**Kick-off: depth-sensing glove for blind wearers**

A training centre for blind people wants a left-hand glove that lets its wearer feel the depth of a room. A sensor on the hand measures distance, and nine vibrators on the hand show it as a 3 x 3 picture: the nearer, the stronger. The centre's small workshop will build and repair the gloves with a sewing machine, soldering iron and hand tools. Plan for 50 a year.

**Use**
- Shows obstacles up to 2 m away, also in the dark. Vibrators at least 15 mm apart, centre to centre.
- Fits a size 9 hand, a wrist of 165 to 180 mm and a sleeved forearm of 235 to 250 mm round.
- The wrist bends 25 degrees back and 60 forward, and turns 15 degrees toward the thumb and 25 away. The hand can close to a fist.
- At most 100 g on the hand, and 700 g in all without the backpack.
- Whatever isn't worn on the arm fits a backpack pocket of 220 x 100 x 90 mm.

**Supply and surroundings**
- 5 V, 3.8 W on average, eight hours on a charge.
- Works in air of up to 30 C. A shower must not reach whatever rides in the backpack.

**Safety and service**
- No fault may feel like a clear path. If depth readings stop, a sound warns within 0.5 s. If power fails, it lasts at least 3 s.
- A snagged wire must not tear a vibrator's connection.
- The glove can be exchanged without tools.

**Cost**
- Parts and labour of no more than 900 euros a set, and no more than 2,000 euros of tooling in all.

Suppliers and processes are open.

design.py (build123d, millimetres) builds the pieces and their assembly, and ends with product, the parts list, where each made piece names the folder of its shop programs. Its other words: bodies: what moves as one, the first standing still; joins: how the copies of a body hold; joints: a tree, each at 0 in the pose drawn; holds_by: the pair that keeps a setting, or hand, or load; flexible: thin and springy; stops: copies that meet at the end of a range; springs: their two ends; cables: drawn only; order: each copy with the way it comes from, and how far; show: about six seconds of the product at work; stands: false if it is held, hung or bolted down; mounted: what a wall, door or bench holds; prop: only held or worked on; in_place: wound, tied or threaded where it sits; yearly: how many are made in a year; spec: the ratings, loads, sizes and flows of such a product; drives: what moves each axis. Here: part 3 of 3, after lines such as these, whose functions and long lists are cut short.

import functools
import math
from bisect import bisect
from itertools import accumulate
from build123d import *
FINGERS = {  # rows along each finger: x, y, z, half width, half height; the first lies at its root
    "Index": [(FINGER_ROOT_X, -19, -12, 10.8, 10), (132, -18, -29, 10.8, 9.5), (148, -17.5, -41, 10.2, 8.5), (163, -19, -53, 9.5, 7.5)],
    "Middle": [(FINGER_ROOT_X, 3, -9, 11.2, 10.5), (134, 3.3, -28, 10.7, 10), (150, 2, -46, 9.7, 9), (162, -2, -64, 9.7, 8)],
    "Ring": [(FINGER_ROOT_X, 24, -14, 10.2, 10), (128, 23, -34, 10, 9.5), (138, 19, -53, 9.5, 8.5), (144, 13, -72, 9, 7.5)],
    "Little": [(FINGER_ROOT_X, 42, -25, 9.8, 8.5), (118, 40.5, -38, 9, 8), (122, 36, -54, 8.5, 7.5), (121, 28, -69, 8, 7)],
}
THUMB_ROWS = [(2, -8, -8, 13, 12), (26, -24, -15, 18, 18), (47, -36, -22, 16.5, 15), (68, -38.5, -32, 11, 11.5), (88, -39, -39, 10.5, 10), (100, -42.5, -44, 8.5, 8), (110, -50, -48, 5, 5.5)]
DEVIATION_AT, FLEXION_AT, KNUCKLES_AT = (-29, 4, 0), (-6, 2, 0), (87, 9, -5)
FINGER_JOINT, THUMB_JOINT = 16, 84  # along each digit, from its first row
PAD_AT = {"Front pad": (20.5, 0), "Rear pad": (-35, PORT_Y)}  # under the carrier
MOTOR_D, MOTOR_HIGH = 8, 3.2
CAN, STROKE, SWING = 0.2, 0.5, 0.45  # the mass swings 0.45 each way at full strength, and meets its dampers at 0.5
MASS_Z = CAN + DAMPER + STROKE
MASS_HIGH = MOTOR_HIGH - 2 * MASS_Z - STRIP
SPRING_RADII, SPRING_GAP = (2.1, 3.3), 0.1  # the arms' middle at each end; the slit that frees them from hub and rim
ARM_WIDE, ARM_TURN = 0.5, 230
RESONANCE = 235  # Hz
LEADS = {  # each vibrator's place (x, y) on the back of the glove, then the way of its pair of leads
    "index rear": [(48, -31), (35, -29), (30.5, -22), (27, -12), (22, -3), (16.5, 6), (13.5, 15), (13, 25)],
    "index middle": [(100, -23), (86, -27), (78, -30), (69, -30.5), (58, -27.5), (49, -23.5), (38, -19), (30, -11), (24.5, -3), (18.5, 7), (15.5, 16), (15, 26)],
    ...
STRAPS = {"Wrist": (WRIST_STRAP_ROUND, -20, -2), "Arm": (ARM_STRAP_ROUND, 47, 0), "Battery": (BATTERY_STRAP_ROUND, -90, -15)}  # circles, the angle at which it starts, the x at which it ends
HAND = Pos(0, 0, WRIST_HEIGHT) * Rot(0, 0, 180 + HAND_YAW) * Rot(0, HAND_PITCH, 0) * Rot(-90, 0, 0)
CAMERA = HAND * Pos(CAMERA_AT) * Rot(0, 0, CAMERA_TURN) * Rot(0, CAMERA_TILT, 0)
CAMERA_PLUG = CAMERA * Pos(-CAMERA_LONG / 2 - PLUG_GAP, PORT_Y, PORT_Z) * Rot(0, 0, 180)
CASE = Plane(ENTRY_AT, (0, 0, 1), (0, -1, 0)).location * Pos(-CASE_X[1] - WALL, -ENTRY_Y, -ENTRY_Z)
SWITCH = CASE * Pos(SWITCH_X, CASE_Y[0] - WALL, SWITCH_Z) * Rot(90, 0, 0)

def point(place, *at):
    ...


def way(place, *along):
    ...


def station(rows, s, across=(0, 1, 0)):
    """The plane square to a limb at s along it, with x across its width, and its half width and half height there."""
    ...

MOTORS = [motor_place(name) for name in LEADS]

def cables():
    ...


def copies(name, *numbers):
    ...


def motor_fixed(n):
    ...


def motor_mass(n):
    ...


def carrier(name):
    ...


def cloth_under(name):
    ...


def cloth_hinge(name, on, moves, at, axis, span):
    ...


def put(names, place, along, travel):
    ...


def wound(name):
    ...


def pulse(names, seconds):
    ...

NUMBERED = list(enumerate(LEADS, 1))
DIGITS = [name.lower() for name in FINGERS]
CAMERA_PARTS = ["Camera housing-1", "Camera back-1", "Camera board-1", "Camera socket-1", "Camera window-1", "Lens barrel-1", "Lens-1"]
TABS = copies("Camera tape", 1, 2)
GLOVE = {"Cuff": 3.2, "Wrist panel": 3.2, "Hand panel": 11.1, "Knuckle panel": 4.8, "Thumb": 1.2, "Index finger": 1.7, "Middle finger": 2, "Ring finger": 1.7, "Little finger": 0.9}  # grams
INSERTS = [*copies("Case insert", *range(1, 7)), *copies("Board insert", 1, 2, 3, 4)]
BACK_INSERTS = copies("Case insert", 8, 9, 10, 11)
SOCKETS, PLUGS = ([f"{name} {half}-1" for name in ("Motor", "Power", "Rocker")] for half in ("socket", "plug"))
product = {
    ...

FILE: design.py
    "joins": [
        *[[f"Motor seat-{n}", cloth_under(name), "glue"] for n, name in NUMBERED],
        *[[f"Motor bracket-{n}", f"Motor seat-{n}", "glue"] for n, _ in NUMBERED],
        *[[f"{pad}-1", other, "glue"] for pad in PAD_AT for other in ("Hand panel-1", "Camera carrier-1")],
        *[[tab, other, "glue"] for tab in TABS for other in ("Camera carrier-1", "Camera back-1")],
        ["Camera plug-1", "Camera carrier-1", "snap"],
        *[[f"{name} {half} tape-1", f"{name} strap-1", "sew"] for name in STRAPS for half in ("loop", "hook")],
        # The body straps stay on the product when they are open, and the boot is whipped to the cuff
        *[[piece, "Cuff-1", "sew"] for piece in ("Wrist strap-1", "Glove boot-1")],
        ["Arm strap-1", "Braid-1", "sew"],
        # The straps have no knot: they are stretched round and closed by their hook-and-loop
        *[["Wrist strap-1", piece, "tie"] for piece in ("Glove boot-1", "Arm boot-1")],
        *[["Battery strap-1", piece, "tie"] for piece in ("Battery-1", "Case-1")],
        # These tubes are shrunk on, and their hot-melt lining sticks
        *[[f"Lead sleeve-{n}", f"Motor {part}-{n}", "glue"] for n, _ in NUMBERED for part in ("bracket", "seat")],
        ["Glove boot-1", "Glove plug-1", "glue"],
        ["Arm boot-1", "Arm socket-1", "glue"],
        ["Braid-1", "Arm boot-1", "glue"],  # by a bead of hot-melt in the braid's mouth, which isn't drawn
        # Braid and collar stretch, so that the camera's lead can be drawn out by its small plug once its two whippings are undone, the clamp is open and sleeve pliers spread the collar
        ["Collar-1", "Braid-1", "press"],
        ["Cable clamp-1", "Collar-1", "clamp"],
        # The inserts are knurled and melted in
        *[[insert, "Case-1", "press"] for insert in (*INSERTS, "Case insert-7", *BACK_INSERTS)],
        *[[socket, "Driver board-1", "solder"] for socket in ("Header socket-1", *SOCKETS)],
        ["Computer ports-1", "Computer-1", "solder"],
        ["Gap pad-1", "Computer-1", "glue"],
        # The plugs are held by their sockets' springs, and come out by hand
        *[[plug, socket, "press"] for plug, socket in zip(PLUGS, SOCKETS)],
        ["Camera plug shell-1", "Camera socket-1", "press"],
        ["USB plug-1", "Computer ports-1", "press"],
        ["USB plug-2", "Battery-1", "press"],
        ["Glove plug-1", "Arm socket-1", "snap"],
        ["Switch-1", "Case-1", "snap"],
    ],
    "joints": [
        cloth_hinge("wrist deviation", "forearm", "wrist", DEVIATION_AT, (0, 0, 1), [-20, 30]),
        # The plug overhangs the wrist. Past -30 its soft relief lies down on the cuff; then the carrier's tail does, and camera and plug ride up together on the slack cloth
        cloth_hinge("wrist flexion", "wrist", "hand", FLEXION_AT, (0, 1, 0), [-30, 70]),
        cloth_hinge("knuckles", "hand", "knuckles", KNUCKLES_AT, (0, 1, 0), [-35, 55]),  # from straight to a fist
        cloth_hinge("thumb", "hand", "thumb", station(THUMB_ROWS, THUMB_JOINT)[0].origin, (0.4, 0, 1), [-45, 35]),
        *[cloth_hinge(digit, "knuckles", digit, station(rows, FINGER_JOINT)[0].origin, (0, 1, 0), [-15, 85]) for digit, rows in zip(DIGITS, FINGERS.values())],
        *[{"name": name, "type": "slide", "on": carrier(name), "moves": f"{name} mass", "at": list(point(place, 0, 0, MOTOR_HIGH / 2)), "axis": list(way(place, 0, 0, 1)), "range": [-STROKE, STROKE]}
          for name, place in zip(LEADS, MOTORS)],
        {"name": "switch", "type": "hinge", "on": "forearm", "moves": "rocker", "at": list(point(SWITCH, 0, 0, 0.75)), "axis": list(way(SWITCH, 0, 1, 0)), "range": [-22, 0], "holds_by": ["Rocker-1", "Switch-1"]},
    ],
    "stops": [stop for n, name in NUMBERED for stop in (
        {"joint": name, "at": -STROKE, "between": [f"Motor yoke-{2 * n - 1}", f"Motor damper-{2 * n - 1}"]}, {"joint": name, "at": STROKE, "between": [f"Motor damper-{2 * n}", f"Motor casing-{n}"]})],
    "springs": [{"copy": f"Motor spring-{n}", "from": [carrier(name), list(point(place * Rot(0, 0, ARM_TURN), SPRING_RADII[1], 0, MOTOR_HIGH - CAN))],
                 "to": [f"{name} mass", list(point(place, SPRING_RADII[0], 0, MASS_Z + MASS_HIGH))]} for (n, name), place in zip(NUMBERED, MOTORS)],
    # Forces are the coil's own; resonance swells them to the 0.7 N with which the mass shakes its can.
    "drives": [{"joint": name, "by": [f"Motor coil-{n}", f"Motor magnet-{n}"], "rated": 0.08, "peak": 0.11, "speed": round(math.tau * RESONANCE * SWING)} for n, name in NUMBERED],
    # 5 V, 2.4 A: battery pack, USB lead with a red and a black core, the 2-pole J3 of the driver board, resettable fuse 2 A, rocker switch on the 3-pole J4.
    #   It feeds the computer through the 40-pin header (0.7 A with the camera) and the nine drivers (0.3 A in all, at full strength).
    # 3.3 V, 0.6 A: regulator on the driver board, for the two I2C multiplexers and the watchdog.
    # Vibrators 1 to 9, 1.8 V rms and 80 mA each: one DRV2605L each (250 mA), J2 poles 2n - 1 and 2n, the 20-core cable in the braid,
    #   the connector in the boot, and a pair of 28 AWG leads on the glove. The driver finds resonance and brakes by the coil's own voltage.
    # Camera, 5 V and 60 mA: its USB lead, through the braid to a port of the computer.
    # Stop: the switch cuts computer and drivers; the watchdog disables the drivers 0.2 s after the last depth image.
    #   The computer runs from a read-only memory card, so it may be cut at any time.
    # Alarm, 30 mA: a buzzer on the driver board sounds whenever the drivers are disabled, so that no fault feels like a clear path.
    #   A 0.1 F capacitor keeps it going for 6 s if the pack runs flat or the switch is thrown. It sounds at each start too, until the first image.
    #   The capacitor charges through 47 ohm (2512, 1 W) and a 0.2 A diode: 0.1 A and 0.47 W at most, from empty.
    "cables": cables(),
    "order": [
        {"group": "camera", "steps": [
            {"put": CAMERA_PARTS},
            put(["Camera plug-1", "Camera plug shell-1"], CAMERA_PLUG, (1, 0, 0), 10),
        ]},
        {"group": "glove", "steps": [
            {"put": [f"{name}-1" for name in GLOVE]},
            *[step for (n, _), place in zip(NUMBERED, MOTORS) for step in (
                put([f"Motor seat-{n}"], place, (0, 0, 1), 25), put([*motor_fixed(n), *motor_mass(n)], place, (0, 0, 1), 25), put([f"Lead sleeve-{n}"], place, (1, 0, 0.05), 3))],
            put(["Front pad-1", "Rear pad-1"], CAMERA, (0, 0, 1), 25),
            put(["Camera carrier-1"], CAMERA, (0, 0, 1), 25),
            put(TABS, CAMERA, (0, 0, 1), 25),
            put(["Glove plug-1"], HAND, (0, 0.6, 0.8), 25),
            {"put": ["Glove boot-1"], "in_place": "threaded"},
        ]},
        {"group": "board", "steps": [
            {"put": ["Driver board-1"]},
            put(["Header socket-1"], CASE, (0, 0, -1), 20),
            put(SOCKETS, CASE, (0, 0, 1), 20),
        ]},
        {"group": "pack", "steps": [
            {"put": ["Battery-1"]},
            put(["USB plug-2"], CASE, (1, 0, 0), 15),
        ]},
        {"put": ["Case-1"]},
        put(INSERTS, CASE, (0, 0, 1), 45),
        put(["Case insert-7"], CASE, (-1, 0, 0), 15),
        put(BACK_INSERTS, CASE, (0, 0, -1), 15),
        put(["Heat plate-1"], CASE, (0, 0, -1), 15),
        put(copies("Case screw", 8, 9, 10, 11), CASE, (0, 0, -1), 15),
        put(["Switch-1", "Rocker-1"], SWITCH, (0, 0, 1), 25),
        put(["Computer-1", "Computer ports-1"], CASE, (0, 0, 1), 45),
        put(["Gap pad-1"], CASE, (0, 0, 1), 45),
        put(["Heat bridge-1"], CASE, (0, 0, 1), 45),
        put(copies("Case screw", 12, 13), CASE, (0, 0, -1), 15),
        put(["Card cover-1"], CASE, (-1, 0, 0), 30),
        put(["Case screw-7"], CASE, (-1, 0, 0), 15),
        put(copies("Standoff", 1, 2, 3, 4), CASE, (0, 0, 1), 45),
        put(["@board"], CASE, (0, 0, 1), 40),
        put(copies("Board screw", 1, 2, 3, 4), CASE, (0, 0, 1), 35),
        {"put": ["USB plug-1"], "path": [list(way(CASE, 1, 0, 0) * 13), list(way(CASE, 0, 0, 1) * 35)]},
        put(PLUGS, CASE, (0, 0, 1), 30),
        {"put": ["Braid-1"], "in_place": "threaded"},
        {"put": ["Collar-1"], "in_place": "threaded"},
        put(["Cable clamp-1"], CASE, (0, 0, 1), 25),
        put(copies("Case screw", 5, 6), CASE, (0, 0, 1), 25),
        put(["Lid-1"], CASE, (0, 0, 1), 25),
        put(copies("Case screw", 1, 2, 3, 4), CASE, (0, 0, 1), 25),
        put(["@pack"], CASE, (0, 0, 1), 25),
        *wound("Battery"),
        put(["Arm socket-1"], HAND, (1, 0, 0), 30),
        {"put": ["Arm boot-1"], "in_place": "threaded"},
        put(["Arm-1"], HAND, (0, -0.6, -1), 120),
        put(["@glove"], HAND, (1, 0, 0), 60),
        put(["@camera"], CAMERA, (0, 0, 1), 25),
        *wound("Wrist"),
        *wound("Arm"),
    ],
    "show": [
        {"move": {"wrist flexion": -25, "wrist deviation": -15, "knuckles": -15, "thumb": -20, **{digit: -10 for digit in DIGITS}}, "seconds": 1},
        *pulse([name for name in LEADS if name.endswith("rear")], 0.1),
        {"move": {"wrist flexion": 5}, "seconds": 0.7},
        *pulse([name for name in LEADS if name.endswith(" middle")], 0.1),
        {"move": {"wrist flexion": 35, "wrist deviation": 0}, "seconds": 0.8},
        *pulse([name for name in LEADS if name.endswith("front")], 0.1),
        {"move": {"wrist flexion": 0, "knuckles": 20, "thumb": 0, **{digit: 35 for digit in DIGITS}}, "seconds": 1.2},
        *pulse(LEADS, 0.1),
        {"move": {"knuckles": 0, **{digit: 0 for digit in DIGITS}}, "seconds": 1},
    ],
    "stands": False,
    "mounted": ["Case-1", "Arm-1"],  # the wearer carries it all, the case in a pocket of the backpack
    # Mean power: computer 3 W, camera 0.3 W, vibrators 0.5 W (1.4 W at full strength); the pack delivers 31 of its 37 Wh.
    "spec": {"grams": 530, "volts": 5, "watts": 3.8, "run_hours": 8},
}
